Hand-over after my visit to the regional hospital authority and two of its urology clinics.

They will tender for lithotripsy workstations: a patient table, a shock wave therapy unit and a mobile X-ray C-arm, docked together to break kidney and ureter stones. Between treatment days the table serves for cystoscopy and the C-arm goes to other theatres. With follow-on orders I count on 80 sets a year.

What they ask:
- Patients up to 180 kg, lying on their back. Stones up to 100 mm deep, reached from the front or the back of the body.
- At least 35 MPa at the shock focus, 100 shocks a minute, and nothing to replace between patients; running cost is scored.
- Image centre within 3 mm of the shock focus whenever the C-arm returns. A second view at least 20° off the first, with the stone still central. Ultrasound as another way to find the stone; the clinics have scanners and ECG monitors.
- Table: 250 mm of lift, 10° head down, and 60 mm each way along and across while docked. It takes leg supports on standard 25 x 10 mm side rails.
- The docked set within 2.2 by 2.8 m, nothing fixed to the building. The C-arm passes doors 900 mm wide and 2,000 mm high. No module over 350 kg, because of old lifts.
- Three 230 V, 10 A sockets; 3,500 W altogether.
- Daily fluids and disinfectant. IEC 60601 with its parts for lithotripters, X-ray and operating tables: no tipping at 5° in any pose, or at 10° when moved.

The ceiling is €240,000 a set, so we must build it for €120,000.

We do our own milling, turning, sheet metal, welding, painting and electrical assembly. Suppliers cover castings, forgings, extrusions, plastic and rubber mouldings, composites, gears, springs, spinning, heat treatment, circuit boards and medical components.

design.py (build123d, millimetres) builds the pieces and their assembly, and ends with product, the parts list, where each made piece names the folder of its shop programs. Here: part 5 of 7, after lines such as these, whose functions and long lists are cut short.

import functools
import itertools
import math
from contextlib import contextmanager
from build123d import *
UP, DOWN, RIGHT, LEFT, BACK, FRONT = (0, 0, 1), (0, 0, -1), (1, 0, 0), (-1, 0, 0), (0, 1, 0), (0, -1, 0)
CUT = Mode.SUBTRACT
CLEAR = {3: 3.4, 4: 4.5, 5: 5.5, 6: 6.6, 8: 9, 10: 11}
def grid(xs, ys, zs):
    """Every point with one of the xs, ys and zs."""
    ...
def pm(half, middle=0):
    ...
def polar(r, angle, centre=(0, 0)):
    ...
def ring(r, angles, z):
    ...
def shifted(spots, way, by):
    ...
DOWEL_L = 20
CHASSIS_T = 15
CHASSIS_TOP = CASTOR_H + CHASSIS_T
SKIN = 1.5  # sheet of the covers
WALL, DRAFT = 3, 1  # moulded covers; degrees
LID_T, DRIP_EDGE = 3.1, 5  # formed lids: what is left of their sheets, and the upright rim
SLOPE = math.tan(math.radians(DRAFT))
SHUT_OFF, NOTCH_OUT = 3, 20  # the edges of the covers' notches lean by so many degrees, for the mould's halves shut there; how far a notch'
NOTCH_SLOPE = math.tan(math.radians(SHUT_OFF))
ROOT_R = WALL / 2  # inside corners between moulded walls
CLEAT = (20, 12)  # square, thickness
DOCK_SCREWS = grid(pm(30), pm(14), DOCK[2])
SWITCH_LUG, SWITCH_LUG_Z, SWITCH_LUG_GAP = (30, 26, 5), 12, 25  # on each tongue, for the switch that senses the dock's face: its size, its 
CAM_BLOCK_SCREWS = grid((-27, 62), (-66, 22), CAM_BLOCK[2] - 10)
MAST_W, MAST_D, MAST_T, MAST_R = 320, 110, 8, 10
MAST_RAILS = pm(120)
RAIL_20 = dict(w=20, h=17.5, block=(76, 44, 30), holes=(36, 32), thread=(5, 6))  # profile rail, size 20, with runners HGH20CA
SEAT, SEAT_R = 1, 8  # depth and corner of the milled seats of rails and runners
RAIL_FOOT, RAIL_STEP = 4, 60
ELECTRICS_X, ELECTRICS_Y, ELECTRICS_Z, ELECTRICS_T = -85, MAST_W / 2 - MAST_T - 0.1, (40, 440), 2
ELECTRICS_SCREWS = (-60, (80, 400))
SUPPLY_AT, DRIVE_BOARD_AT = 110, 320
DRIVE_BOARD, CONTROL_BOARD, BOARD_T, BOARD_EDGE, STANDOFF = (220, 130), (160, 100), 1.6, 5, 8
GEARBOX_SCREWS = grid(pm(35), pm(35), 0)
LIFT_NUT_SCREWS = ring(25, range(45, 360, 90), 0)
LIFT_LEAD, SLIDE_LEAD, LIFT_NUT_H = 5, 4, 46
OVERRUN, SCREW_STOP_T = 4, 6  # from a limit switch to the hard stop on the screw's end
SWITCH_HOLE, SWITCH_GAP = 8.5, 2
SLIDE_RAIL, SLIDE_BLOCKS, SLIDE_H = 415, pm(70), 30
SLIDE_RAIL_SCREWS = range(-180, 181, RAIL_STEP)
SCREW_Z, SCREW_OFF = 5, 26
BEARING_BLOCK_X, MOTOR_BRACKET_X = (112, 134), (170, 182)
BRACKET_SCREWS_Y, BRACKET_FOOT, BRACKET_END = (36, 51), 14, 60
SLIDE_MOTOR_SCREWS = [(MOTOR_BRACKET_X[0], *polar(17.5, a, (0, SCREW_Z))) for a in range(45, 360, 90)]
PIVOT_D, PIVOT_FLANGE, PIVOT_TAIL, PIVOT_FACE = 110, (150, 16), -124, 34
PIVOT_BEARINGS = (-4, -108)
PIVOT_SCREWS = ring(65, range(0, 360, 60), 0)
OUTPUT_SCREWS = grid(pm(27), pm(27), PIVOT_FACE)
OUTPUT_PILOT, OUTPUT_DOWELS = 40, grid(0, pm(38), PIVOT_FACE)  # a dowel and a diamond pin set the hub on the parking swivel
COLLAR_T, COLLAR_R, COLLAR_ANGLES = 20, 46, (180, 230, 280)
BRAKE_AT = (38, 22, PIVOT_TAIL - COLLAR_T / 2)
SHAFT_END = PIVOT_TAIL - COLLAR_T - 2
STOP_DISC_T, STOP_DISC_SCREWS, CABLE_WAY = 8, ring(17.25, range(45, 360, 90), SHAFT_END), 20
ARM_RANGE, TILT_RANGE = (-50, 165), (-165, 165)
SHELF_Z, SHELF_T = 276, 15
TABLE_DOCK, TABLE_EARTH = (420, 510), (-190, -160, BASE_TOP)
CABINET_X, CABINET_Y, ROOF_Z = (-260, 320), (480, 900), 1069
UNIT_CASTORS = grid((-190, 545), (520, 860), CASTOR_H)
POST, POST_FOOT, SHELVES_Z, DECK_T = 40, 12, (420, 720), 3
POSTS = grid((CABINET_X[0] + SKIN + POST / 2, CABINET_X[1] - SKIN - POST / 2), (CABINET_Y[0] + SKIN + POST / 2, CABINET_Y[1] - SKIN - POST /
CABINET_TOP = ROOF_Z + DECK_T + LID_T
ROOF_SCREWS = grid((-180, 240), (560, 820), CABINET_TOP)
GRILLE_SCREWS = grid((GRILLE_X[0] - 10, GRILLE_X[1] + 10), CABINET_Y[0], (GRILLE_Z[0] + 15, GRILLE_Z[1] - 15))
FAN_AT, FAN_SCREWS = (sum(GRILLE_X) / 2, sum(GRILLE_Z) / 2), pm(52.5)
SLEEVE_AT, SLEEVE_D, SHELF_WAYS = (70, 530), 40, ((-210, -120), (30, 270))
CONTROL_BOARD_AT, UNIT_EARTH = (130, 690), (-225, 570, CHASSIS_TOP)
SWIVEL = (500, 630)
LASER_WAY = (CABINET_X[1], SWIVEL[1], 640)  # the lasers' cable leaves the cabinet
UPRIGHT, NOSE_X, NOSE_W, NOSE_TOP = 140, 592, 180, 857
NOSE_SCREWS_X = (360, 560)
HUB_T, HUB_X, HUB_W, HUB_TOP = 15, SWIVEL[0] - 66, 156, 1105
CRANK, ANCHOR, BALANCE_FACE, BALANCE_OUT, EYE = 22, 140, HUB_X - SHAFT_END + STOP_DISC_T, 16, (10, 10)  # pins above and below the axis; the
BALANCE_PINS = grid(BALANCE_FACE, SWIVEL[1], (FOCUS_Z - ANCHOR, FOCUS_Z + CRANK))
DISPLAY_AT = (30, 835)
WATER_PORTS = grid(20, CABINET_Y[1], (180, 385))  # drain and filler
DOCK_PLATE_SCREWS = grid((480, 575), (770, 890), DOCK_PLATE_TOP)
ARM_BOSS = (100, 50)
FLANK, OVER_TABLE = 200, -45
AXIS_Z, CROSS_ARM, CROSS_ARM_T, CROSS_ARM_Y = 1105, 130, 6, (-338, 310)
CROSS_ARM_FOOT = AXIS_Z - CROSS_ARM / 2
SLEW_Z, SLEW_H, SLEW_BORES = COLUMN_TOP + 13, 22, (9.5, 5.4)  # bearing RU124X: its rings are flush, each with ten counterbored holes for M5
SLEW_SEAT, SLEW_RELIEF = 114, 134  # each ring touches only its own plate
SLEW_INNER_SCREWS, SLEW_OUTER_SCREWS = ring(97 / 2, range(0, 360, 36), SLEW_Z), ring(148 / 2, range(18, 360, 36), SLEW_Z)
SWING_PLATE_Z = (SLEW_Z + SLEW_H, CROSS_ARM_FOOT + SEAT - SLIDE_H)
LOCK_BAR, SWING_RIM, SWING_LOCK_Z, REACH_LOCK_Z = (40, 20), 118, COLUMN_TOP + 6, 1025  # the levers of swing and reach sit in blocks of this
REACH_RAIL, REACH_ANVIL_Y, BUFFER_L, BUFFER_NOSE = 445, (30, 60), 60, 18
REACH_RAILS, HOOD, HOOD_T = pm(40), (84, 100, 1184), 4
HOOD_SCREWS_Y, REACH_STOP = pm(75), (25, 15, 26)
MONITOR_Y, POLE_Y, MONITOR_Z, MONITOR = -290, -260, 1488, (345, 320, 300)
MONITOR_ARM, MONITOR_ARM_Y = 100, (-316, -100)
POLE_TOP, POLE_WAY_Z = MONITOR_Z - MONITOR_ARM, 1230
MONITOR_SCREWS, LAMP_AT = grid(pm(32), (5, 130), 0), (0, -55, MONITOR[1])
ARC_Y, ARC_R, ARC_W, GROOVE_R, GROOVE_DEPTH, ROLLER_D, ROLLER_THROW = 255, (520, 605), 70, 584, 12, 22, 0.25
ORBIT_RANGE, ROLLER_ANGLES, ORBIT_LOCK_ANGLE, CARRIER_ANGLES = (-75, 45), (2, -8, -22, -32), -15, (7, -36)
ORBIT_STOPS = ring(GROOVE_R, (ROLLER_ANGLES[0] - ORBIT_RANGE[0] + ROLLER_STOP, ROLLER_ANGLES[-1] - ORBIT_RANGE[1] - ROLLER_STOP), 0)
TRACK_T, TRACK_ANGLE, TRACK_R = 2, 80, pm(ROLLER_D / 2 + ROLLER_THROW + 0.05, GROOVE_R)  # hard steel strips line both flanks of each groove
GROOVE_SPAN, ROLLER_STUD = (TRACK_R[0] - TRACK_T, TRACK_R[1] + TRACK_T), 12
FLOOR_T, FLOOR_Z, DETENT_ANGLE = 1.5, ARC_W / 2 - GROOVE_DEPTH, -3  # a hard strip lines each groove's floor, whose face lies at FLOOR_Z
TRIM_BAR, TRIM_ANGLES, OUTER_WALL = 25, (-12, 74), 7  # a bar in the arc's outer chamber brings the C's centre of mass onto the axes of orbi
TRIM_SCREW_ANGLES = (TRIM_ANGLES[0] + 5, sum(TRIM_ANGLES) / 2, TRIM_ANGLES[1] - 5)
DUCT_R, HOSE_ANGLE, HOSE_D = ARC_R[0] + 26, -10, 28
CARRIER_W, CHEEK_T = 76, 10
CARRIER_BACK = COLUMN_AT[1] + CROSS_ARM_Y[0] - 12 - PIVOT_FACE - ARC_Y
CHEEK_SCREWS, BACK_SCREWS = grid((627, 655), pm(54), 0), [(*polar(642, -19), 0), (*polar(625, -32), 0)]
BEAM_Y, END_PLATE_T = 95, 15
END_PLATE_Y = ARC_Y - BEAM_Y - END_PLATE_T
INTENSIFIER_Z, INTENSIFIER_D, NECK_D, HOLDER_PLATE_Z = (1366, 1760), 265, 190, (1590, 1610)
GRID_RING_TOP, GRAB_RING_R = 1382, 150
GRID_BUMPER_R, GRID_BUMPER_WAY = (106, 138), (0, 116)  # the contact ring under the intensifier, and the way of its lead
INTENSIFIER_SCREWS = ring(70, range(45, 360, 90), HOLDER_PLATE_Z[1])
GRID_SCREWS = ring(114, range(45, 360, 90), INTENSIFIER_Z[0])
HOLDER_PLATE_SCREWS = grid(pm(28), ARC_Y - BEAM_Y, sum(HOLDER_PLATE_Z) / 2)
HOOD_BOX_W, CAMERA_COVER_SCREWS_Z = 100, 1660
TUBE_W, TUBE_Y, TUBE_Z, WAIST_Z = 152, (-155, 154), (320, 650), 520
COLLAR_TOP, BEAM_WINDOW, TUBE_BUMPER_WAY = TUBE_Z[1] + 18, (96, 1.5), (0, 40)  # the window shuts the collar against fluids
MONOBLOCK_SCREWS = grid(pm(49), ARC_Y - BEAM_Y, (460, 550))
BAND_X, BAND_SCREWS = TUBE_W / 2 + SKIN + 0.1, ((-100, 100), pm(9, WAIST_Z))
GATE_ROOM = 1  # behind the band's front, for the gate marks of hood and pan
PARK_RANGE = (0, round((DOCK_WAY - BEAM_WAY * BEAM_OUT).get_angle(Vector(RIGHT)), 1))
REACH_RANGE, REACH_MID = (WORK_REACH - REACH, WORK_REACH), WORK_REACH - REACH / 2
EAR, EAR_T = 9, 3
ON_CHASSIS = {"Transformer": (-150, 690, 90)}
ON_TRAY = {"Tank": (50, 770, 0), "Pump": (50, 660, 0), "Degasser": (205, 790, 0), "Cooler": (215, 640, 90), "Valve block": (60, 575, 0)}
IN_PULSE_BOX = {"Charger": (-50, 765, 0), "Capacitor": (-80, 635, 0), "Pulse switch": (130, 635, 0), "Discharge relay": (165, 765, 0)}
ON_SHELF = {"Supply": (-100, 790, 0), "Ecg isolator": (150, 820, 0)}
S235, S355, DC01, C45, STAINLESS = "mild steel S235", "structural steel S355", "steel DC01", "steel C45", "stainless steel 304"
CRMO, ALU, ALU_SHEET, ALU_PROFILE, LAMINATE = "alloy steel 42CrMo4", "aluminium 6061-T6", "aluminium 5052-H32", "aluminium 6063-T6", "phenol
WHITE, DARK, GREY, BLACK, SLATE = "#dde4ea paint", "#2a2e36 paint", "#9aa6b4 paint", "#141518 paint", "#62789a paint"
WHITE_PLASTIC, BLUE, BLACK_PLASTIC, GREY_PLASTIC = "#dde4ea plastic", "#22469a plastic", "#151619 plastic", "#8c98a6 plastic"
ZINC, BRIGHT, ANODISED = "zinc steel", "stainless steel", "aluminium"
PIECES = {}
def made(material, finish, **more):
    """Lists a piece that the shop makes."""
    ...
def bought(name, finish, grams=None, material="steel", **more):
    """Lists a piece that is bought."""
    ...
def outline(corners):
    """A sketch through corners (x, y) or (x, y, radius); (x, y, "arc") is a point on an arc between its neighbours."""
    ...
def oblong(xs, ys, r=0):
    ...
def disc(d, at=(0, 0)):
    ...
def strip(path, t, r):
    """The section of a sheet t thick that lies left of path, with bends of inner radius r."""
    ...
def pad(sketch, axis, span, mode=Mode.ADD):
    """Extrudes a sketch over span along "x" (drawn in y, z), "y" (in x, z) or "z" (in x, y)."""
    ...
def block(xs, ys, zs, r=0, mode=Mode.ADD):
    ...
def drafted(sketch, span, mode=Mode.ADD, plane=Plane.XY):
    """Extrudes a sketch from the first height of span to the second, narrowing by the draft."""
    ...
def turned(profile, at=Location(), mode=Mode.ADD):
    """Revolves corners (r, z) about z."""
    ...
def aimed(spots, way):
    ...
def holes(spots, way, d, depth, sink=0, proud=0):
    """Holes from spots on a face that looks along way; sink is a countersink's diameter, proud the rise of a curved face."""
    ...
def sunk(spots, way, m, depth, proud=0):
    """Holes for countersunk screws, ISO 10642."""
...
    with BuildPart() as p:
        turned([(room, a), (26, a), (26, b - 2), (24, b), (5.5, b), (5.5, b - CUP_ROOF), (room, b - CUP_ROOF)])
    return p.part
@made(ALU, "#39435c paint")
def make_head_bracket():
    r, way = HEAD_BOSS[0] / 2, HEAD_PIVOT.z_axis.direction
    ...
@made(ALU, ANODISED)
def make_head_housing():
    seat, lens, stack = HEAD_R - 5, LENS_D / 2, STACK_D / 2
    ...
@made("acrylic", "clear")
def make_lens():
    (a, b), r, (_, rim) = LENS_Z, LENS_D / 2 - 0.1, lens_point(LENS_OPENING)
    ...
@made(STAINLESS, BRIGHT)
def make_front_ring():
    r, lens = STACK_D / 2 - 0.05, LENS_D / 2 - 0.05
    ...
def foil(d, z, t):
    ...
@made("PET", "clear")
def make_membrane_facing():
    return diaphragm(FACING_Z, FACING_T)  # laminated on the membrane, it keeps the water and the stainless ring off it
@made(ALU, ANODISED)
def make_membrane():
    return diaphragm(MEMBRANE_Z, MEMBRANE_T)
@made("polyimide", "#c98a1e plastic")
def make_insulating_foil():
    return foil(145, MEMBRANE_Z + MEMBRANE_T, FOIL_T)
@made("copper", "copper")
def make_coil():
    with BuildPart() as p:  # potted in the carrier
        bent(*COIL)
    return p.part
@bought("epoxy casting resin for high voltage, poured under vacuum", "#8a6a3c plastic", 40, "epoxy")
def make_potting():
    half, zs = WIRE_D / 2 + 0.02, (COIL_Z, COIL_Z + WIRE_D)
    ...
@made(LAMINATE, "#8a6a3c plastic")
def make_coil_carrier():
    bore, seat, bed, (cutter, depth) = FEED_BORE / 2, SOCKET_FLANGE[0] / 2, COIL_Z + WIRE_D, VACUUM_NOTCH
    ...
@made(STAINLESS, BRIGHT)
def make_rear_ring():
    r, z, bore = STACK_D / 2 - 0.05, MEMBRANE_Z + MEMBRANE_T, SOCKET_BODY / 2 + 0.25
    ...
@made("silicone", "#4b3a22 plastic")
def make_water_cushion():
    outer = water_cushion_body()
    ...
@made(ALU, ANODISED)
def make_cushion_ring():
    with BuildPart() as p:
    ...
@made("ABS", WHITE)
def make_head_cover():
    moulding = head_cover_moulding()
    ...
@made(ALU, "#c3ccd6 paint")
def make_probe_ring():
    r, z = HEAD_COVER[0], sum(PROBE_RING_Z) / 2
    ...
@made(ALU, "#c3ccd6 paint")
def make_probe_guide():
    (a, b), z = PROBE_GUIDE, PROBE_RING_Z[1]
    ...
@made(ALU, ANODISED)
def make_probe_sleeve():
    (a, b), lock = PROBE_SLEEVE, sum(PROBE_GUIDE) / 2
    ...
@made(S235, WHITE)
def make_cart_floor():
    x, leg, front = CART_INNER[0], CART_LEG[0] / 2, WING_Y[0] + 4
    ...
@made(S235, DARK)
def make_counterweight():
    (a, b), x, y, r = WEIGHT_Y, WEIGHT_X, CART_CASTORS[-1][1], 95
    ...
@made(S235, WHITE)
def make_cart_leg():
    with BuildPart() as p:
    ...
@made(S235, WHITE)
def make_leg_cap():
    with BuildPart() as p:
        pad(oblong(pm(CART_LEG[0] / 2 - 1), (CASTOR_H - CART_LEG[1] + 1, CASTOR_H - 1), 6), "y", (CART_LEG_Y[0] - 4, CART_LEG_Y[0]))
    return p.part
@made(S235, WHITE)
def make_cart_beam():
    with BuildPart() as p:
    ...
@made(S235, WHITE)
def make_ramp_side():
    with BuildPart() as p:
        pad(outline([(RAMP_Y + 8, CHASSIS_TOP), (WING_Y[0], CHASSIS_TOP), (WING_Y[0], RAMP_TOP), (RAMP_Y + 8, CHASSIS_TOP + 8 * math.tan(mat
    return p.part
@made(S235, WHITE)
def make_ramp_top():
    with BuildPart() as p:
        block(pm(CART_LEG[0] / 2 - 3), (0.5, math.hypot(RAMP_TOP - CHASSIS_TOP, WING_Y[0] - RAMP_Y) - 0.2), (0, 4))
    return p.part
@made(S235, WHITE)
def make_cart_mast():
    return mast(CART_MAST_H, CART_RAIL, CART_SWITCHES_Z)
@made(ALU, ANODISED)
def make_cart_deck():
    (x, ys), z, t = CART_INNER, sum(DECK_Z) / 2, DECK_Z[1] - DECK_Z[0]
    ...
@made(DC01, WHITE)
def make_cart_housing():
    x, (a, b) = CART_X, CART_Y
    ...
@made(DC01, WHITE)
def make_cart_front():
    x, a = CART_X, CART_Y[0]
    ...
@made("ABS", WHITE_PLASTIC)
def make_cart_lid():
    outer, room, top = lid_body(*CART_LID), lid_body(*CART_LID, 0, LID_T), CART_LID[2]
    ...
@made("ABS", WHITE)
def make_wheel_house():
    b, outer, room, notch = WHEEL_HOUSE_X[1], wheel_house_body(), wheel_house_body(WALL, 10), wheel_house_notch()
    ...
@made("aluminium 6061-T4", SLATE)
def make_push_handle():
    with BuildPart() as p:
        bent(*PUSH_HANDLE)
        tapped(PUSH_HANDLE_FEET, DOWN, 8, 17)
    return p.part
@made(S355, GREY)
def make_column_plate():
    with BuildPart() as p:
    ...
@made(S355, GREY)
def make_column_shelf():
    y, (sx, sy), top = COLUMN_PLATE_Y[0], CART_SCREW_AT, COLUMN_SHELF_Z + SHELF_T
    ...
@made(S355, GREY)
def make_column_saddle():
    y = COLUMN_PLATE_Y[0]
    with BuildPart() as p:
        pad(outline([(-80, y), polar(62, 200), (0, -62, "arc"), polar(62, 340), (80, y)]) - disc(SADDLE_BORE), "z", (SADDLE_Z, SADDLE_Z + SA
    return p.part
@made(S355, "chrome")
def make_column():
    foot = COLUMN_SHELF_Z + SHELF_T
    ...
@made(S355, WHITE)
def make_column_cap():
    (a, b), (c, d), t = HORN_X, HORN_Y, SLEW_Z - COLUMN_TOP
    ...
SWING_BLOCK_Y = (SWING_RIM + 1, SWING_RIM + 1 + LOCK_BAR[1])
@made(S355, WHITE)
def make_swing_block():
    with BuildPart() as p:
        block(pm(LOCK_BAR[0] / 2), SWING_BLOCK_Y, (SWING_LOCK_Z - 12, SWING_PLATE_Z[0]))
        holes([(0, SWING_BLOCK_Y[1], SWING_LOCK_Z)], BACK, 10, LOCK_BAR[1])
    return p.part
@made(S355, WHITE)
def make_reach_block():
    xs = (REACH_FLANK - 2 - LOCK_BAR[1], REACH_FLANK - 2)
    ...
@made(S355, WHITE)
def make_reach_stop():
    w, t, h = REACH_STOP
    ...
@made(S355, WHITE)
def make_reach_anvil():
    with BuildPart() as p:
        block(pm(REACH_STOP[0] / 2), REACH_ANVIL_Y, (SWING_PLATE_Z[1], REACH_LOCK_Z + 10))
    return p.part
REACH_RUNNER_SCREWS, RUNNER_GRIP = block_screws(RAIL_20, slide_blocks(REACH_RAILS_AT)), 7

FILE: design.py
REACH_SEATS = [(sorted((x - math.copysign(RAIL_20["w"] / 2, x), x + math.copysign(RAIL_20["w"] / 2 + 1, x))), pm(REACH_RAIL / 2 + SEAT_R + 1, REACH_MID)) for x in REACH_RAILS]


@made(S355, WHITE)
def make_swing_plate():
    (x, y, _), (a, b) = HOOD, SWING_PLATE_Z
    with BuildPart() as p:
        block(pm(x), (-y - 12, SWING_BLOCK_Y[1] + 8), SWING_PLATE_Z, 6)
        holes([(0, 0, b)], UP, 40, b - a)
        holes([(0, 0, a)], DOWN, SLEW_RELIEF, SEAT)
        holes(REACH_RUNNER_SCREWS, UP, CLEAR[5], b - a)
        holes(shifted(REACH_RUNNER_SCREWS, DOWN, b - a), DOWN, 10, b - a - RUNNER_GRIP)
        holes(shifted(SLEW_OUTER_SCREWS, UP, SLEW_H), DOWN, 5, b - a)
        for s in (-1, 1):
            tapped(grid(s * x, HOOD_SCREWS_Y, (a + b) / 2), (s, 0, 0), 5, 9)
    return p.part


@made(S235, WHITE)
def make_reach_hood():
    x, y, top = HOOD[0] + HOOD_T, HOOD[1], HOOD[2]
    with BuildPart() as p:
        pad(strip([(x, SWING_PLATE_Z[0] - 4), (x, top), (-x, top), (-x, SWING_PLATE_Z[0] - 4)], HOOD_T, 32), "y", pm(y))
        for s in (-1, 1):
            holes(grid(s * x, HOOD_SCREWS_Y, sum(SWING_PLATE_Z) / 2), (s, 0, 0), CLEAR[5], HOOD_T)
        holes([(-x, 0, REACH_LOCK_Z)], LEFT, 26, HOOD_T)
    return p.part


@made(S355, WHITE)
def make_cross_arm():
    top = AXIS_Z + CROSS_ARM / 2
    with BuildPart() as p:
        pad(Pos(0, AXIS_Z) * tube_section(CROSS_ARM, CROSS_ARM, CROSS_ARM_T), "y", CROSS_ARM_Y)
        for seat in REACH_SEATS:  # each rail lies against its inner shoulder
            block(*seat, (CROSS_ARM_FOOT, CROSS_ARM_FOOT + SEAT), SEAT_R, CUT)
        holes(shifted(slide_rail_screws(REACH_RAILS_AT), BACK, REACH_MID), DOWN, 5, CROSS_ARM_T)
        holes([(BRAKE_AT[0], CROSS_ARM_Y[0] - 12 - BRAKE_AT[2], top)], UP, 20, CROSS_ARM_T + 1)
    return p.part


@made(S355, WHITE)
def make_cross_arm_face():
    y = CROSS_ARM_Y[0]
    with BuildPart() as p:
        pad(oblong(pm(76), pm(76, AXIS_Z), 20), "y", (y - 12, y))
        holes([(0, y, AXIS_Z)], BACK, PIVOT_D + 0.3, 12)
        holes(within(TILT_PIVOT, PIVOT_SCREWS), FRONT, 8, 12)
    return p.part


@made(S235, WHITE)
def make_cross_arm_end():
    with BuildPart() as p:
        pad(oblong(pm(CROSS_ARM / 2), pm(CROSS_ARM / 2, AXIS_Z), 1.5 * CROSS_ARM_T), "y", (CROSS_ARM_Y[1], CROSS_ARM_Y[1] + 4))
    return p.part


def loop(d, span, height, r):
    """A U of bar d that stands on z = 0 and runs along x."""
    return d, (-span / 2, 0, 0), UP, RIGHT, [("FEED", height - r), ("BEND", 90, r), ("FEED", span - 2 * r), ("BEND", 90, r), ("FEED", height - r)]


REACH_HANDLE, MONITOR_HANDLE = loop(16, 470, 62, 32), loop(10, 80, 42, 16)


@made(S235, SLATE)
def make_reach_handle():
    with BuildPart() as p:
        bent(*REACH_HANDLE, wall=2)
    return p.part


@made(S235, SLATE)
def make_monitor_handle():
    with BuildPart() as p:
        bent(*MONITOR_HANDLE)
    return p.part


@made(S235, WHITE)
def make_monitor_pole():
    with BuildPart() as p:
        pad(disc(42) - disc(36), "z", (AXIS_Z + CROSS_ARM / 2, POLE_TOP))
        holes([(-21, 0, POLE_WAY_Z)], LEFT, CABLE_WAY, 7)
    return p.part


@made(S235, WHITE)
def make_monitor_arm():
    screws = within(Pos(0, MONITOR_Y, MONITOR_Z), MONITOR_SCREWS)
    with BuildPart() as p:
        pad(Pos(0, MONITOR_Z - MONITOR_ARM / 2) * tube_section(MONITOR_ARM, MONITOR_ARM, 3), "y", MONITOR_ARM_Y)
        holes(screws, UP, CLEAR[6], 3)
        holes(shifted(screws, DOWN, MONITOR_ARM), DOWN, 12, 3)  # for the driver
        holes([(0, POLE_Y, MONITOR_Z)], UP, CABLE_WAY + 6, 3)
        holes([(0, POLE_Y, POLE_TOP)], DOWN, CABLE_WAY, 3)
    return p.part


CARRIER_HEAD_X, CARRIER_HEAD_Y = ARC_R[1] + 7, 70
CARRIER_HEAD_SCREWS = [(CARRIER_HEAD_X, y, z) for y, z, _ in OUTPUT_SCREWS]


@made(ALU, WHITE)
def make_carrier_head():
    with BuildPart() as p:
        block((CARRIER_HEAD_X, CARRIER_BACK), pm(CARRIER_HEAD_Y), pm(CARRIER_W / 2))
        holes([(CARRIER_BACK, 0, 0)], RIGHT, OUTPUT_PILOT, 5)
        holes([(CARRIER_BACK, 0, 0)], RIGHT, 24, 60)
        holes(CARRIER_HEAD_SCREWS, LEFT, CLEAR[10], 60)
        holes(CARRIER_HEAD_SCREWS, LEFT, 17, CARRIER_BACK - CARRIER_HEAD_X - 36)
        for s in (-1, 1):
            tapped(shifted(CHEEK_SCREWS, UP, s * CARRIER_W / 2), (0, 0, s), 8, 17)
    return p.part


def carrier_outline(r, top):
    """The carrier's side, from the radius r outward and from the height top down."""
    tip = CARRIER_ANGLES[1]
    first = (math.sqrt(r * r - top * top), top)
    return outline([first, (*polar(r, -20), "arc"), polar(r, tip), polar(ARC_R[1] + 32, tip), (*polar(672, -21), "arc"), (CARRIER_BACK - 3, -CARRIER_HEAD_Y - 12), (CARRIER_BACK - 3, top)])


@made(S355, WHITE)
def make_carrier_cheek():
    top = CHEEK_T / 2
    with BuildPart() as p:
        pad(carrier_outline(GROOVE_R - 15, CARRIER_HEAD_Y), "z", pm(top))
        holes(ring(GROOVE_R, ROLLER_ANGLES, top), UP, ROLLER_STUD, CHEEK_T)  # reamed: each stud is turned to its flank, then clamped by its nut
        holes(ring(GROOVE_R, (ORBIT_LOCK_ANGLE, DETENT_ANGLE), top), UP, 10, CHEEK_T)
        holes(shifted(CHEEK_SCREWS + BACK_SCREWS, UP, top), UP, CLEAR[8], CHEEK_T)
    return p.part


BACK_TURN = Rot(0, 0, 21)  # lays the carrier's back along its bar


@made(ALU, WHITE)
def make_carrier_back():
    with BuildPart() as p:
        pad(BACK_TURN * carrier_outline(CARRIER_HEAD_X, -CARRIER_HEAD_Y - 0.5), "z", pm(CARRIER_W / 2))
        for s in (-1, 1):
            tapped(within(BACK_TURN, shifted(BACK_SCREWS, UP, s * CARRIER_W / 2)), (0, 0, s), 8, 17)
    return p.part


ARC_MID = sum(ARC_R) / 2


def arc_section(stock=0):
    """The extruded section of the arc, as (radius, side): a duct for the cables and a groove in each side, with the stock that is milled off it."""
    (a, b), w, (c, d), floor = ARC_R, ARC_W / 2, GROOVE_SPAN, FLOOR_Z - FLOOR_T + stock
    half = [(a, w, 8), (c + stock, w), (c + stock, floor), (d - stock, floor), (d - stock, w), (b, w, 3)]
    return outline(half + [(k[0], -k[1], *k[2:]) for k in half[::-1]]) - oblong((a + 6, c - 7), pm(w - 6), 4) - oblong((c - 1, b - OUTER_WALL), pm(TRIM_BAR / 2 + 1.5), 1.5)


@made(ALU_PROFILE, WHITE)
def make_arc():
    with BuildPart() as p:
        revolve(Rot(0, 0, -90) * (Plane.XZ * arc_section()), Axis.Z, 180)
        for s in (-1, 1):
            holes(shifted(ORBIT_STOPS, UP, s * (FLOOR_Z - FLOOR_T)), (0, 0, s), 6, 9)
        holes([(*polar(DUCT_R, HOSE_ANGLE), -ARC_W / 2)], DOWN, HOSE_D + 2, 7)
        for a in TRIM_SCREW_ANGLES:
            sunk(*radial(ARC_R[1], a, 0), 6, OUTER_WALL + 1)
    return p.part


def track(radii):
    with BuildPart() as p:
        revolve(Rot(0, 0, -TRACK_ANGLE) * (Plane.XZ * oblong(radii, pm(GROOVE_DEPTH / 2))), Axis.Z, 2 * TRACK_ANGLE)
    return p.part


@made("stainless spring steel 301", BRIGHT)
def make_inner_track():
    return track((GROOVE_SPAN[0], TRACK_R[0]))


@made("stainless spring steel 301", BRIGHT)
def make_outer_track():
    return track((TRACK_R[1], GROOVE_SPAN[1]))


@made("stainless spring steel 301", BRIGHT)
def make_floor_track():
    a, b = GROOVE_SPAN[0] + 0.1, GROOVE_SPAN[1] - 0.1
    with BuildPart() as p:  # for the side rollers, the lock and the detents
        pad(outline([polar(b, -TRACK_ANGLE), (b, 0, "arc"), polar(b, TRACK_ANGLE), polar(a, TRACK_ANGLE), (a, 0, "arc"), polar(a, -TRACK_ANGLE)]), "z", pm(FLOOR_T / 2))
        holes(shifted(ORBIT_STOPS, UP, FLOOR_T / 2), UP, CLEAR[6], FLOOR_T)
        holes(ring(GROOVE_R, [DETENT_ANGLE], FLOOR_T / 2), UP, 3, FLOOR_T)  # the detent's ball drops in where the beam is upright
    return p.part


TRIM_R = ARC_R[1] - OUTER_WALL - TRIM_BAR / 2


@made(S235, ZINC)
def make_trim_weight():
    a, b = TRIM_ANGLES
    with BuildPart() as p:
        revolve(Rot(0, 0, a) * (Plane.XZ * oblong(pm(TRIM_BAR / 2, TRIM_R), pm(TRIM_BAR / 2))), Axis.Z, b - a)
        for angle in TRIM_SCREW_ANGLES:
            tapped(*radial(TRIM_R + TRIM_BAR / 2, angle, 0), 6, 15)
    return p.part


ARC_HANDLE_ANGLES, ARC_HANDLE_R, ARC_HANDLE_OUT, ARC_HANDLE_BEND = (76, 42), ARC_R[0] + 18, 72, 26
ARC_HANDLE_RUN = 16
ARC_HANDLE_GRIP = math.hypot(ARC_HANDLE_R + ARC_HANDLE_BEND + ARC_HANDLE_RUN, ARC_HANDLE_BEND)
ARC_HANDLE_TURN = math.degrees(math.atan2(ARC_HANDLE_BEND, ARC_HANDLE_R + ARC_HANDLE_BEND + ARC_HANDLE_RUN))
ARC_HANDLE_END = [("FEED", ARC_HANDLE_OUT - ARC_HANDLE_BEND), ("BEND", 90, ARC_HANDLE_BEND), ("FEED", ARC_HANDLE_RUN), ("TURN", -90), ("BEND", 90 + ARC_HANDLE_TURN, ARC_HANDLE_BEND)]

ARC_HANDLE = (14, (*polar(ARC_HANDLE_R, ARC_HANDLE_ANGLES[0]), ARC_W / 2), UP, (*polar(1, ARC_HANDLE_ANGLES[0]), 0),
              [*ARC_HANDLE_END, ("BEND", ARC_HANDLE_ANGLES[0] - ARC_HANDLE_ANGLES[1] - 2 * ARC_HANDLE_TURN, ARC_HANDLE_GRIP + ARC_HANDLE_BEND), *backward(ARC_HANDLE_END)])


@made("aluminium 6061-T4", "#8794b4 paint")
def make_arc_handle():
    with BuildPart() as p:
        bent(*ARC_HANDLE)
    return p.part


END_PLATE_YS = (END_PLATE_Y, END_PLATE_Y + END_PLATE_T)


def hood_half(z):
    """Half the width inside the camera cover's box, at a height."""
    return HOOD_BOX_W / 2 - (z - CAMERA_COVER_SCREWS_Z) * SLOPE


def camera_cover_screw(side, out):
    return [(side * (HOOD_BOX_W / 2 + out), sum(END_PLATE_YS) / 2, CAMERA_COVER_SCREWS_Z)], (side * math.cos(math.radians(DRAFT)), 0, math.sin(math.radians(DRAFT)))


@made(ALU, WHITE)
def make_upper_end_plate():
    a, b = HOLDER_PLATE_Z[0] - 15, AXIS_Z + ARC_R[1] + 10
    with BuildPart() as p:
        pad(outline([(s * (hood_half(z) - 0.05), z, 6) for s, z in ((-1, a), (1, a), (1, b), (-1, b))]), "y", END_PLATE_YS)
        holes(HOLDER_PLATE_SCREWS, BACK, CLEAR[8], END_PLATE_T)
        holes([(0, END_PLATE_YS[1], AXIS_Z + DUCT_R)], BACK, 26, END_PLATE_T)
        for s in (-1, 1):
            tapped(*camera_cover_screw(s, -0.05), 4, 10)
    return p.part


LOWER_PLATE = (62, (440, 600))


@made(ALU, WHITE)
def make_lower_end_plate():
    half, (a, b) = LOWER_PLATE
    waist = half + (WAIST_Z - a) * NOTCH_SLOPE
    with BuildPart() as p:  # its sides follow the notches of hood and pan
        pad(outline([(-half, a, 8), (half, a, 8), (waist, WAIST_Z), (half, b, 8), (-half, b, 8), (-waist, WAIST_Z)]), "y", END_PLATE_YS)
        holes(MONOBLOCK_SCREWS, BACK, CLEAR[8], END_PLATE_T)
        holes([(0, END_PLATE_YS[1], AXIS_Z - DUCT_R)], BACK, 26, END_PLATE_T)
    return p.part


SPOKE_ANGLES, GRAB_RING_D = (150, 270, 30), 16


@made(ALU, SLATE)
def make_intensifier_holder():
    top, t = HOLDER_PLATE_Z[1], HOLDER_PLATE_Z[1] - HOLDER_PLATE_Z[0]
    with BuildPart() as p:
        pad(disc(NECK_D), "z", HOLDER_PLATE_Z)
        block(pm(45), (0, END_PLATE_Y), HOLDER_PLATE_Z)
        for a in SPOKE_ANGLES:
            pad(Rot(0, 0, a) * oblong((0, GRAB_RING_R - GRAB_RING_D / 2 - 0.3), pm(8)), "z", HOLDER_PLATE_Z)
        holes([(0, 0, top)], UP, 50, t)
        holes(INTENSIFIER_SCREWS, UP, CLEAR[6], t)
        holes(ears("Camera", z=top), UP, 5, t)
        tapped(shifted(HOLDER_PLATE_SCREWS, FRONT, END_PLATE_T), BACK, 8, 17)
    return p.part


GRAB_RING = (GRAB_RING_D, (*polar(GRAB_RING_R, 118), sum(HOLDER_PLATE_Z) / 2), (*polar(1, 208), 0), (*polar(1, 298), 0), [("BEND", 304, GRAB_RING_R)])


@made("aluminium 6061-T4", SLATE)
def make_grab_ring():
    with BuildPart() as p:
        bent(*GRAB_RING)
    return p.part


INTENSIFIER_SHELL = [(40, HOLDER_PLATE_Z[0]), (NECK_D / 2, HOLDER_PLATE_Z[0]), (NECK_D / 2, 1505), (INTENSIFIER_D / 2, 1478), (INTENSIFIER_D / 2, GRID_RING_TOP + 1)]


@made("aluminium 1050-H14", WHITE)
def make_intensifier_shell():
    with BuildPart() as p:
        revolve(Plane.XZ * strip(INTENSIFIER_SHELL[::-1], SKIN, 6), Axis.Z)
        holes(shifted(INTENSIFIER_SCREWS, UP, HOLDER_PLATE_Z[0] - HOLDER_PLATE_Z[1]), UP, CLEAR[6], SKIN)
    return p.part


@made(ALU, ANODISED)
def make_grid_ring():
    r, z = INTENSIFIER_D / 2 + 1.5, INTENSIFIER_Z[0]
    with BuildPart() as p:
        turned([(104, z), (r - 4, z), (r, z + 4), (r, GRID_RING_TOP), (108, GRID_RING_TOP), (108, z + 4), (104, z + 4)])
        sunk(GRID_SCREWS, DOWN, 4, GRID_RING_TOP - z)
        holes([(*GRID_BUMPER_WAY, z)], DOWN, 3.5, GRID_RING_TOP - z)
    return p.part


@made(LAMINATE, BLACK_PLASTIC)  # covers the grid
def make_grid_plate():
    return foil(215.5, INTENSIFIER_Z[0] + 4, 2)


@bought("anti-scatter grid 215 mm, 8:1, 40 lines/cm, with lead cross wires on its centre", "#4a4d52 plastic", 260, "aluminium")
def make_scatter_grid():
    return foil(215.5, INTENSIFIER_Z[0] + 6, 2)  # the cross marks the shock focus in the image


CAMERA_BOX_Z, CAMERA_BOX_BACK, CAMERA_BOX_R = (1515, 1738), END_PLATE_YS[1] + 22, 45


def camera_cover_body(inset=0):
    """The dome over the camera and the box over the arc's end, both from the box's lower rim."""
    (a, b), top, back = CAMERA_BOX_Z, INTENSIFIER_Z[1] - inset, CAMERA_BOX_BACK - inset
    radius = lambda z: NECK_D / 2 - inset - (z - HOLDER_PLATE_Z[1]) * SLOPE
    with BuildPart() as p:
        drafted(oblong(pm(hood_half(a) + WALL - inset), (0, back)), (a, b - inset))
        fillet(top_edges(p.part).sort_by(Axis.Y)[-1], CAMERA_BOX_R - inset)
        fillet([e for e in p.edges() if abs(e.center().X) > 40 and e.center().Y > 20 and e.center().Z > a + 1], 6 - inset)
        turned([(0, a), (radius(a), a), (radius(top), top, 22 - inset), (0, top)])
        fillet([e for e in p.edges(Select.NEW) if e.center().Z > a + 1], ROOT_R + inset)
    return p.part


def camera_cover_notches():
    """What the rim leaves free: the intensifier's neck, the way for the arc, and the box's round heel."""
    a, seat, top = CAMERA_BOX_Z[0], HOLDER_PLATE_Z[1], AXIS_Z + ARC_R[1] + 3
    r, half, out, (y, z) = NECK_D / 2 + 1, ARC_W / 2 + 3, CAMERA_BOX_BACK + NOTCH_OUT, (CAMERA_BOX_BACK - CAMERA_BOX_R, a + CAMERA_BOX_R)
    foot = half + (top - a) * NOTCH_SLOPE
    with BuildPart() as neck:
        turned([(0, a), (r + (seat - a) * NOTCH_SLOPE, a), (r, seat), (0, seat)])
    with BuildPart() as way:
        pad(outline([(-foot, a), (foot, a), (half, top), (-half, top)]), "y", (END_PLATE_Y, out))
    with BuildPart() as heel:
        pad(oblong((y, out), (a, z)) - disc(2 * CAMERA_BOX_R + 2, (y, z)), "x", pm(HOOD_BOX_W))
    return [neck.part, way.part, heel.part]


def camera_cover_moulding():
    outer, room, notches = camera_cover_body(), camera_cover_body(WALL), camera_cover_notches()
    with BuildPart() as p:
        add(outer)
        add([room, *notches], mode=CUT)
    return p.part


@made("ABS", WHITE)
def make_camera_cover():
    moulding = camera_cover_moulding()
    with BuildPart() as p:
        add(moulding)
        for s in (-1, 1):
            holes(*camera_cover_screw(s, WALL), CLEAR[4], WALL + 1, proud=1)
    return p.part


def tube_cover_body(way, inset=0):
    """The half of the tube's housing that lies above (way 1) or below (-1) its waist; the upper has a collar round the beam."""
    (a, b), end = TUBE_Y, TUBE_Z[way > 0] - way * inset
    with BuildPart() as p:
        drafted(oblong(pm(TUBE_W / 2 - inset), (a + inset, b - inset), 16 - inset), (WAIST_Z + way * 0.3, end))
        fillet(p.faces().sort_by(Axis.Z)[-(way > 0)].edges(), 11 - inset)
        if way > 0:
            foot = 58 - inset / 2
            turned([(0, end - 1), (foot + 4, end - 1), (foot + 4, end), (foot, end, ROOT_R + inset), (foot - 10, end + 18, ROOT_R if inset else 0), (0, end + 18)])
    return p.part


def tube_cover_notch(way):
    """Lets a half over the arc's end plate."""
    half, end = LOWER_PLATE[0] + 1, LOWER_PLATE[1][way > 0] + way * 0.5
    foot = half + abs(end - WAIST_Z) * NOTCH_SLOPE
    with BuildPart() as p:
        pad(outline([(-foot, WAIST_Z), (foot, WAIST_Z), (half, end), (-half, end)]), "y", (END_PLATE_Y - 5, TUBE_Y[1] + NOTCH_OUT))
    return p.part


def tube_cover_moulding(way):
    outer, room, notch = tube_cover_body(way), tube_cover_body(way, WALL), tube_cover_notch(way)
    with BuildPart() as p:
        add(outer)
        add([room, notch], mode=CUT)
        holes([(0, 0, COLLAR_TOP)], UP, 84, WALL + 1)
        holes(grid(0, pm(120), TUBE_Z[0]), DOWN, 5, WALL + 1)  # the pan's drains
    return p.part


def tube_cover(way):
    moulding = tube_cover_moulding(way)
    with BuildPart() as p:
        add(moulding)
        for s in (-1, 1):
            holes(grid(s * TUBE_W / 2, BAND_SCREWS[0], BAND_SCREWS[1][way > 0]), (s, 0, 0), CLEAR[4], WALL + 1)
    return p.part


@made("ABS", WHITE)
def make_tube_hood():
    return tube_cover(1)


@made("PC", "#c9d0d8 plastic")
def make_beam_window():
    d, t = BEAM_WINDOW
    with BuildPart() as p:  # bedded in sealant on the hood's collar
        pad(disc(d) - disc(3, TUBE_BUMPER_WAY), "z", (COLLAR_TOP, COLLAR_TOP + t))
    return p.part


@made("ABS", WHITE)
def make_tube_pan():
    return tube_cover(-1)


@made(ALU_SHEET, "#a3adbd paint")
def make_tube_band():
    x, y = BAND_X, TUBE_Y[0] - SKIN - GATE_ROOM
    with BuildPart() as p:
        pad(strip([(-x, TUBE_Y[1] - 16), (-x, y), (x, y), (x, TUBE_Y[1] - 16)], SKIN, 16), "z", pm(18, WAIST_Z))
        for s in (-1, 1):
            holes(BAND_SPOTS(s, x), (s, 0, 0), CLEAR[4], SKIN)
    return p.part


# ---- Where each copy stands, in the order of assembly ----
PLACES, BODIES, JOINS, ORDER, JOINTS, STOPS, COUPLES, LOOPS, DRIVES, TOOLS = {}, {"unit": []}, [], [[]], [], [], [], [], [], []


def put(name, body, places=Location(), way=UP, travel=200, along=False, path=None, **joins):
    """Adds copies of a piece and their step, or with along adds them to the last step; joins: weld=copy and the like."""
    copies = []
    for place in places if isinstance(places, list) else [places]:
        PLACES.setdefault(name, []).append(place)
        copies.append(f"{name}-{len(PLACES[name])}")
    BODIES.setdefault(body, []).extend(copies)
    JOINS.extend([copy, other, kind] for kind, others in joins.items() for other in (others if isinstance(others, list) else [others]) for copy in copies)
    if along:
        ORDER[-1][-1]["put"] += copies
    else:
        ORDER[-1].append({"put": list(copies), **({"path": path} if path else {"from": list(way), "travel": travel})} if ORDER[-1] else {"put": list(copies)})
    return copies if isinstance(places, list) else copies[0]


@contextmanager
def aside(name, way=UP, travel=400, path=None):
    """What is put inside is built as a group first."""
    ORDER.append([])
    yield
    steps = ORDER.pop()
    ORDER[-1] += [{"group": name, "steps": steps}, {"put": ["@" + name], **({"path": path} if path else {"from": list(way), "travel": travel})}]


def toward(frame, way):
    return tuple(round(v, 6) for v in (frame * Pos(way)).position - frame.position)

def fasten(name, body, spots, way, frame=Location(), travel=0, singly=False):
    """Screws of class 10.9 whose heads bear on the spots, driven against way; all but the covers' go in with thread locker, as do studs and stems."""
    kind, size = name.split(" M")
    PIECES[name] = dict(bought=f"{SCREW_STANDARDS[kind]} M{size}", finish=ZINC)
    places, travel = [frame * place for place in aimed(spots, way)], travel or int(size.split("x")[1]) + 10
    return [put(name, body, place, toward(frame, way), travel) for place in places] if singly else put(name, body, places, toward(frame, way), travel)


def stand(name, body, spot, way, handle=None, frame=Location(), travel=60, **more):
    """One piece with its z along way and its x along handle."""
    return put(name, body, frame * Plane(spot, x_dir=handle, z_dir=way).location, toward(frame, way), travel, **more)


def joint(name, kind, on, moves, frame, way, travel=None, ends=(), **more):
    JOINTS.append(dict(name=name, type=kind, on=on, moves=moves, at=list(frame.position), axis=list(toward(frame, way)), **({"range": list(travel)} if travel else {}), **more))
    STOPS.extend(dict(joint=name, at=at, between=list(pair)) for at, pair in zip(travel or (), ends))


def lay_units(places, body, z, frame=Location(), screw="Screw M5x12", way=UP, travel=25, lift=0):
    for name, at in places.items():
        put(name, body, frame * Pos(*at[:2], z) * Rot(0, 0, at[2]), way, travel)
        fasten(screw, body, ears(name, at, z + EAR_T), UP, frame, lift)


def lay_clinch_nuts(name, body, spots, way, sheet, frame=Location()):
    put(name, body, [frame * place for place in aimed(spots, way)], toward(frame, way), 10, press=sheet)


def lay_switches(body, spots, way, plate_t, reach, frame=Location(), name="Limit switch"):
    """Limit switches, each set between two nuts; the spots lie on the plate's face, and reach is the way from there to their target."""
    out, back, against = toward(frame, way), toward(frame, -Vector(way)), tuple(-Vector(way))
    places = lambda by, way_=way: [frame * place for place in aimed(shifted(spots, way, by), way_)]
    put(name, body, places(reach - SWITCH_GAP), out, 70)
    put("Thin nut", body, places(0), out, 50)
    put("Thin nut", body, places(-plate_t, against), back, 25)


def lay_dock_switch(body, lug):
    lay_switches(body, [(0, 0, SWITCH_LUG_Z)], BACK, SWITCH_LUG[2], SWITCH_LUG_GAP, lug, "Dock switch")


def lay_earth_screw(body, spot, frame=Location()):
    """Bites through the paint of a module's frame, for the lead from the earth stud."""
    put("Earth washer", body, frame * Pos(spot), travel=20)
    fasten("Screw M6x12", body, shifted([spot], UP, 0.7), UP, frame)


def lay_dowels(body, spots, way, seat, frame=Location()):
    """A dowel and a diamond pin that are pressed into seat by half their length, and stand out along way from the two spots; the lands lie across the line between them."""
    first, second = shifted(spots, way, -DOWEL_L / 2)
    for name, spot in (("Dowel", first), ("Diamond pin", second)):
        stand(name, body, spot, way, Vector(first) - Vector(second), frame, DOWEL_L, press=seat)


def lay_screw_stop(body, frame):
    put("Screw stop", body, frame, toward(frame, UP), 20)
    fasten("Screw M6x16", body, [(0, 0, SCREW_STOP_T)], UP, frame)


def lay_castors(body, spots, frame=Location(), turn=0, name="Castor"):
    places = [frame * Pos(spot) * Rot(0, 0, turn) for spot in spots]
    put(name, body, places, DOWN, 40)
    put(f"{name} wheel", body, places, along=True)


def lay_cleats(body, spots, way, plate, frame=Location()):
    put("Cleat", body, [frame * facing(spot, way) for spot in spots], UP, 60, weld=plate)


def lay_service(body, frame, stop=True):
    """Mains inlet, earth stud and stop button in a panel."""
    out, inside = toward(frame, UP), toward(frame, DOWN)
    put("Mains inlet", body, frame, out, 40)
    fasten("Screw M3x8", body, grid(pm(INLET[2]), 0, 3), UP, frame)
    put("Inlet nut", body, [frame * Pos(x, 0, -SKIN - 2.4) * Rot(0, 0, 90) for x in pm(INLET[2])], inside, 12)
    put("Earth stud", body, frame * Pos(EARTH_AT), out, 30)
    put("Earth washer", body, frame * Pos(EARTH_AT) * Pos(0, 0, -SKIN - 0.7), inside, 20)
    put("Earth nut", body, frame * Pos(EARTH_AT) * Pos(0, 0, -SKIN - 0.7 - 5.2), inside, 20)
    if stop:
        lay_stop_button(body, frame * Pos(STOP_AT), SKIN)


def lay_stop_button(body, frame, wall):
    put("Stop button", body, frame, toward(frame, UP), 45)
    put("Stop button nut", body, frame * Pos(0, 0, -wall - 6), toward(frame, DOWN), 35)


def lay_sockets(body, frame, sockets):
    for name, spots in sockets.items():
        put(name, body, [frame * Pos(spot) for spot in spots], toward(frame, UP), 25)
        put("Thin nut", body, [frame * Pos(spot) for spot in shifted(spots, DOWN, SKIN + 4)], toward(frame, DOWN), 20)


def lay_board(name, size, body, frame, plate, t):
    """A board on six standoffs, pressed into a plate t thick whose face is the frame's z = 0."""
    put("Standoff", body, [frame * Pos(x, y, -t) for x, y, _ in board_screws(size)], toward(frame, DOWN), 15, press=plate)
    put(name, body, frame * Pos(0, 0, STANDOFF - t), toward(frame, UP), 30)
    fasten("Screw M3x8", body, shifted(board_screws(size), UP, STANDOFF - t + BOARD_T), UP, frame, 30)


def lay_mast(title, fixed, moving, mast, rail, length, runners, switches, target):
    """Rails, limit switches and electrics of a lift; target is the way from the mast to what the switches sense."""
    front, behind = toward(mast, RIGHT), toward(mast, LEFT)
    for y in MAST_RAILS:
        put(rail, fixed, mast * Pos(0, y, RAIL_FOOT) * ON_MAST, front, 80)
        put("Lift runner", moving, [mast * Pos(0, y, z) * ON_MAST for z in runners], along=True)
    fasten("Screw M6x16", fixed, grid(-MAST_T, MAST_RAILS, [RAIL_FOOT + z for z in mast_rail_screws(length)]), LEFT, mast)
    lay_switches(fixed, grid(0, 0, switches), RIGHT, MAST_T, target, mast)
    with aside(f"{title} electrics", behind, 120):
        plate = put("Electrics plate", fixed, mast)
        lay_clinch_nuts("Clinch nut", fixed, ears("Supply", z=-ELECTRICS_T), DOWN, plate, mast * ON_ELECTRICS(SUPPLY_AT))
        for s in (-1, 1):
            lay_clinch_nuts("Small clinch nut", fixed, grid(ELECTRICS_SCREWS[0], s * (ELECTRICS_Y - ELECTRICS_T), ELECTRICS_SCREWS[1]), (0, -s, 0), plate, mast)
        lay_board("Drive board", DRIVE_BOARD, fixed, mast * ON_ELECTRICS(DRIVE_BOARD_AT), plate, ELECTRICS_T)
        lay_units({"Supply": (0, 0, 0)}, fixed, 0, mast * ON_ELECTRICS(SUPPLY_AT), "Screw M5x8", behind)
    for s in (-1, 1):
        fasten("Screw M4x16", fixed, grid(ELECTRICS_SCREWS[0], s * MAST_W / 2, ELECTRICS_SCREWS[1]), (0, s, 0), mast)


def lay_lift_motor(name, fixed, frame, plate_t, screw):
    put("Thrust seat", fixed, frame)
    put("Thrust race", fixed, frame, travel=30)
    put("Thrust bearing", f"{name} screw", frame, along=True)
    put("Thrust foot", f"{name} screw", frame, travel=30)
    case = put("Lift motor", fixed, frame * Pos(0, 0, THRUST_SEAT_T))
    hub = put("Lift motor hub", f"{name} screw", frame * Pos(0, 0, THRUST_SEAT_T), along=True)
    fasten(screw, fixed, shifted(GEARBOX_SCREWS, DOWN, plate_t), DOWN, frame)
    return [case, hub]


def lay_lift_screw(name, moving, frame, shelf_z, screw_name, length, fixed):
    nut = put("Lift nut", moving, Pos(frame.position.X, frame.position.Y, shelf_z), DOWN, 500)
    screw = put(screw_name, f"{name} screw", frame, along=True)
    fasten("Screw M6x25", moving, LIFT_NUT_SCREWS, UP, Pos(frame.position.X, frame.position.Y, shelf_z + SHELF_T), singly=True)
    put("Lift key", f"{name} screw", frame, toward(frame, LEFT), 15, press=screw)
    lay_screw_stop(f"{name} screw", frame * Pos(0, 0, length))
    joint(f"{name} screw", "hinge", fixed, f"{name} screw", frame * Pos(0, 0, 40), UP)
    COUPLES.append(dict(follows=f"{name} screw", drive=name, ratio=-360 / LIFT_LEAD, between=[screw, nut], unit=True))


def lay_slide(rails, fixed, moving, shift=0, name="Slide rail"):
    """The runners are pushed along their rail for the screws that they cover; the rail's middle lies shift beyond theirs."""
    runners, spots = [], [x + shift for x in SLIDE_RAIL_SCREWS]
    covered = [x for x in spots if any(abs(x - at) < RAIL_20["block"][0] / 2 + 5 for at in SLIDE_BLOCKS)]
    for rail in rails:
        put(name, fixed, rail * Pos(shift, 0, 0), toward(rail, UP), 50)
        runners += put("Slide runner", moving, slide_blocks([rail]), along=True)
        for xs in ([x for x in spots if x not in covered], covered):
            fasten("Screw M5x16", fixed, grid(xs, 0, RAIL_20["h"] - 8.5), UP, rail)
        ORDER[-1][-1]["aside"] = {runner: list(toward(rail, (by, 0, 0))) for runner, by in zip(runners[-2:], pm(80))}
    return runners


def lay_slide_drive(name, fixed, moving, frame, plate):
    """Gearmotor, coupling, bearings, screw and nut of a level slide."""
    rotor, on, (a, b) = f"{name} screw", toward(frame, RIGHT), BEARING_BLOCK_X
    axis = lambda x: frame * ALONG_SCREW * Pos(0, 0, x)
    lay_dowels(fixed, block_dowels(frame), UP, plate)
    with aside(f"{name} spindle", UP, 60):
        put("Nut block", moving, frame)
        nut = put("Slide nut", moving, frame, on, 170)
        screw = put("Slide screw", rotor, frame, along=True)
        # The first bearing is pressed to the screw's shoulder, the block over it on a split anvil, and the second bearing by both its rings at once
        first = put("Screw bearing outer", fixed, axis(a), on, 50)
        put("Screw bearing inner", rotor, axis(a), along=True, press=screw)
        seat = put("Bearing block", fixed, frame, on, 50, press=first)
        put("Screw bearing outer", fixed, axis(b - 8), on, 40, press=seat)
        put("Screw bearing inner", rotor, axis(b - 8), along=True, press=screw)
        lay_screw_stop(rotor, frame * aimed([SLIDE_SCREW_END], LEFT)[0])
        put("Coupling pin", rotor, frame * Pos(COUPLING_PIN_X, 0, SCREW_Z + 13), travel=35, press=[put("Coupling", rotor, axis(b), on, 30), screw])
        put("Coupling guard", fixed, axis(b), on, 40, glue=seat)
    with aside(f"{name} motor", on, 40):
        put("Motor bracket", fixed, frame)
        case = put("Slide motor", fixed, frame, on, 50)
        shaft = put("Slide motor shaft", rotor, frame, along=True)
        fasten("Button screw M4x20", fixed, SLIDE_MOTOR_SCREWS, LEFT, frame)
    fasten("Screw M5x22", fixed, bracket_screws(frame, BRACKET_FOOT), UP)
    fasten("Set screw M5x10", rotor, [(COUPLING_SCREW_X, 0, SCREW_Z + 13)], UP, frame)
    joint(rotor, "hinge", fixed, rotor, axis((a + b) / 2), UP)
    COUPLES.append(dict(follows=rotor, drive=name, ratio=-360 / SLIDE_LEAD, between=[screw, nut], unit=True))
    DRIVES.append(dict(joint=name, by=[case, shaft], rated=1000, peak=2000, speed=12.5))


def lay_pivot(name, fixed, moving, frame, stop, travel, screw, cable=True, **more):
    """A hollow shaft in two preloaded tapered roller bearings, with its brake collar and stop."""
    out, tail = toward(frame, UP), toward(frame, DOWN)
    with aside(f"{name} pivot", out, 200):
        housing = put("Pivot housing", fixed, frame)
        cones = []
        for place, way in ((Pos(0, 0, PIVOT_BEARINGS[0]), out), (Pos(0, 0, PIVOT_BEARINGS[1] + 20) * Rot(180, 0, 0), tail)):
            put("Pivot cup", fixed, frame * place, way, 60, press=housing)
            cones.append(put("Pivot cone", moving, frame * place, along=True))
        put("Wiper ring", fixed, frame * Pos(0, 0, PIVOT_FLANGE[1]), out, 20, glue=housing)
        shaft = put("Pivot shaft", moving, frame, out, 200, press=cones[0])
        put("Lock nut", moving, frame * Pos(0, 0, PIVOT_BEARINGS[1] - 11), tail, 60)
        collar = put("Brake collar", fixed, frame, tail, 40)
        head = fasten("Screw M6x30", fixed, ring(COLLAR_R, COLLAR_ANGLES[:1], PIVOT_TAIL - COLLAR_T), DOWN, frame)[0]
        fasten("Sunk screw M6x30", fixed, ring(COLLAR_R, COLLAR_ANGLES[1:], PIVOT_TAIL - COLLAR_T), DOWN, frame)
        sector = put(stop, moving, frame, tail, 20)
        fasten("Sunk screw M5x16", moving, shifted(STOP_DISC_SCREWS, DOWN, STOP_DISC_T), DOWN, frame)
        if cable:
            stand("Cable bush", moving, (0, 0, SHAFT_END - STOP_DISC_T), DOWN, frame=frame, travel=15, press=sector)
    fasten(screw, fixed, shifted(PIVOT_SCREWS, UP, PIVOT_FLANGE[1]), UP, frame)
    joint(name, "hinge", fixed, moving, frame, UP, travel, [(sector, head)] * 2, holds_by=[collar, shaft], **more)
    return shaft


def lay_brake_lever(fixed, frame, handle):
    stand("Brake lever", fixed, BRAKE_AT, BACK, handle, frame, 140)


def lay_cabinet_frame():
    posts = []
    for spot, turn in zip(POSTS, (180, 90, 270, 0)):
        posts.append(put("Cabinet post", "unit", Pos(spot) * Rot(0, 0, turn), travel=60))
        put("Post foot", "unit", Pos(spot), DOWN, 30, weld=posts[-1])
    for name, z, spots in zip(("Pulse shelf", "Control shelf"), SHELVES_Z, (unit_screws(IN_PULSE_BOX, 0) + PULSE_BOX_SCREWS, unit_screws(ON_SHELF, 0))):
        shelf = put(name, "unit", Pos(0, 0, z), travel=700, weld=posts)
        lay_clinch_nuts("Clinch nut", "unit", shifted(spots, UP, z - DECK_T), DOWN, shelf)
    lay_clinch_nuts("Clinch nut", "unit", shifted(ROOF_SCREWS + DISPLAY_SCREWS, DOWN, LID_T + DECK_T), DOWN, put("Cabinet roof", "unit", weld=posts))
    put("Pulse box ends", "unit", Pos(0, 0, SHELVES_Z[0]), BACK, 400)
    lay_units(IN_PULSE_BOX, "unit", SHELVES_Z[0] + SKIN, screw="Screw M5x10")
    put("Pulse box hood", "unit", Pos(0, 0, SHELVES_Z[0]), LEFT, 600)
    fasten("Screw M5x8", "unit", shifted(PULSE_BOX_SCREWS, UP, SHELVES_Z[0] + SKIN), UP, travel=220)
    lay_units(ON_SHELF, "unit", SHELVES_Z[1], screw="Screw M5x8", lift=70)
    lay_board("Control board", CONTROL_BOARD, "unit", Pos(*CONTROL_BOARD_AT, SHELVES_Z[1]), shelf, DECK_T)
    put("Cabinet lid", "unit", travel=60)
    fasten("Button screw M5x10", "unit", ROOF_SCREWS, UP)
    lay_units({"Keypad": (*DISPLAY_AT, 0)}, "unit", CABINET_TOP)
    put("Sleeve guide", "unit", Pos(*SLEEVE_AT, CABINET_TOP), travel=25)
    put("Sleeve guide nut", "unit", Pos(*SLEEVE_AT, ROOF_Z - 7), DOWN, 20)


def lay_hand_control(body, frame, panel, name="Hand control"):
    with aside(f"{body} hand control", toward(frame, UP), 40):
        magnets = put("Magnet", body, [frame * Pos(spot) for spot in MAGNETS], toward(frame, DOWN), 10, glue=put(name, body, frame))
    JOINS.extend([magnet, panel, "magnet"] for magnet in magnets)
    put("Cord grommet", body, frame * Pos(CORD_AT), toward(frame, UP), 15, press=panel)


def lay_therapy_unit():
    with aside("chassis"):
        chassis = put("Chassis", "unit")
        upright = put("Upright", "unit", Pos(*SWIVEL, 0), weld=chassis)
        put("Nose plate", "unit", weld=upright)
        for s in (-1, 1):
            lay_cleats("unit", grid(NOSE_SCREWS_X, SWIVEL[1] + s * (NOSE_W / 2 - SKIN), CHASSIS_TOP + CLEAT[0] / 2), (0, s, 0), chassis)
    stand("Cord grommet", "unit", (SWIVEL[0] - UPRIGHT / 2, *LASER_WAY[1:]), LEFT, travel=15, press=upright)
    lay_castors("unit", UNIT_CASTORS)
    docks = [put("Table dock", "unit", Pos(*TABLE_DOCK, CHASSIS_TOP))]
    fasten("Screw M6x45", "unit", DOCK_SCREWS, UP, Pos(*TABLE_DOCK, CHASSIS_TOP))
    lay_earth_screw("unit", UNIT_EARTH)
    put("Drip tray", "unit", Pos(0, 0, CHASSIS_TOP))
    lay_units(ON_CHASSIS, "unit", CHASSIS_TOP)
    lay_units(ON_TRAY, "unit", CHASSIS_TOP + SKIN, screw="Screw M5x16", lift=250)
    lay_dowels("hub", OUTPUT_DOWELS, UP, lay_pivot("park", "unit", "hub", PARK_PIVOT, "Park stop", PARK_RANGE, "Screw M8x30"), PARK_PIVOT)
    with aside("hub", travel=100):
        foot = put("Hub foot", "hub")
        plate = put("Hub plate", "hub", weld=foot)
        put("Hub gusset", "hub", [Pos(HUB_X + HUB_T, y, HUB_TOP_FOOT) for y in pm(HUB_W / 2 - 10, SWIVEL[1])], weld=[foot, plate])
        put("Balance lug", "hub", way=DOWN, travel=30, weld=foot)
    fasten("Screw M10x30", "hub", shifted(OUTPUT_SCREWS, UP, HUB_T), UP, PARK_PIVOT)
    lay_pivot("therapy arm", "hub", "arm", ARM_PIVOT, "Arm stop", ARM_RANGE, "Screw M8x30", after={**AT_WORK, "head angle": FLANK})
    lay_balance()
    put("Hub cover", "hub", travel=300)
    for s in (-1, 1):
        fasten("Button screw M4x12", "hub", *hub_screws(s, 0))
    lay_brake_lever("hub", ARM_PIVOT, DOWN)
    with aside("cabinet frame", travel=950):
        lay_cabinet_frame()
    fasten("Screw M10x30", "unit", shifted(POSTS, DOWN, CHASSIS_T), DOWN)
    with aside("therapy arm", path=[[-8, 0, 0], [0, 0, 400]]):
        lay_arm()
    fasten("Screw M10x50", "arm", shifted(ARM_SCREWS, LEFT, ARM_BOSS[1] - 14), LEFT, FOCUS)
    stand("Cord grommet", "unit", LASER_WAY, RIGHT, travel=15, press=put("Front panel", "unit", way=BACK, travel=450))
    with aside("rear panel", LEFT, 150):
        rear = put("Rear panel", "unit")
        lay_service("unit", UNIT_SERVICE)
        lay_sockets("unit", UNIT_SERVICE, UNIT_SOCKETS)
    with aside("near panel", FRONT, 100):
        put("Near panel", "unit")
        lay_clinch_nuts("Small clinch nut", "unit", shifted(GRILLE_SCREWS, BACK, SKIN + GRILLE_T), BACK, put("Vent grille", "unit", way=BACK, travel=30))
        fasten("Button screw M4x6", "unit", GRILLE_SCREWS, FRONT)
        fan = facing((FAN_AT[0], CABINET_Y[0] + SKIN + GRILLE_T, FAN_AT[1]), BACK)
        put("Fan", "unit", fan, BACK, 40)
        fasten("Button screw M4x12", "unit", grid(FAN_SCREWS, FAN_SCREWS, -GRILLE_T), DOWN, fan)
    with aside("far panel", BACK, 100):
        put("Far panel", "unit")
        put("Water coupling", "unit", aimed(WATER_PORTS, BACK), BACK, 40)
        put("Coupling nut", "unit", aimed(shifted(WATER_PORTS, FRONT, SKIN + 4), BACK), FRONT, 30)
    for s in (-1, 1):
        fasten("Button screw M4x6", "unit", *panel_screws(s))
        fasten("Button screw M4x6", "unit", *end_screws(s))
    put("Nose cover", "unit", way=RIGHT, travel=300)
    for s in (-1, 1):
        fasten("Button screw M5x10", "unit", *nose_screws(s))
    lay_brake_lever("unit", PARK_PIVOT, DOWN)
    put("Dock plate", "unit", travel=60)
    fasten("Sunk screw M10x30", "unit", DOCK_PLATE_SCREWS, UP)
    docks.append(put("Cart dock", "unit", CAM_PLACE))
    fasten("Screw M8x45", "unit", CAM_BLOCK_SCREWS, UP, CAM_PLACE)
    lay_hand_control("unit", UNIT_CONTROL, rear)
    return docks


def lay_balance():
    foot, crank = shifted(BALANCE_PINS, RIGHT, BALANCE_OUT)
    for body, spot in zip(("hub", "arm"), BALANCE_PINS):
        stand("Balance stud", body, spot, RIGHT, BACK, travel=20)
    put("Balance cylinder", "balance", Pos(foot), RIGHT, 30)
    put("Balance rod", "balance rod", Pos(foot), along=True)
    for body, spot in zip(("hub", "arm"), shifted(BALANCE_PINS, RIGHT, STUD_GROOVE + 0.02)):
        put("Balance clip", body, Plane(spot, x_dir=BACK, z_dir=RIGHT).location, FRONT, 20)
    joint("balance swing", "hinge", "hub", "balance", Pos(foot), LEFT, pm(15))
    joint("balance stroke", "slide", "balance", "balance rod", Pos(foot) * Pos(0, 0, BALANCER_BODY[1] - 10), UP, (BALANCER_SPARE - BALANCER_STROKE, BALANCER_SPARE))
    LOOPS.append(dict(between=["balance rod", "arm"], at=list(crank), axis=list(LEFT)))
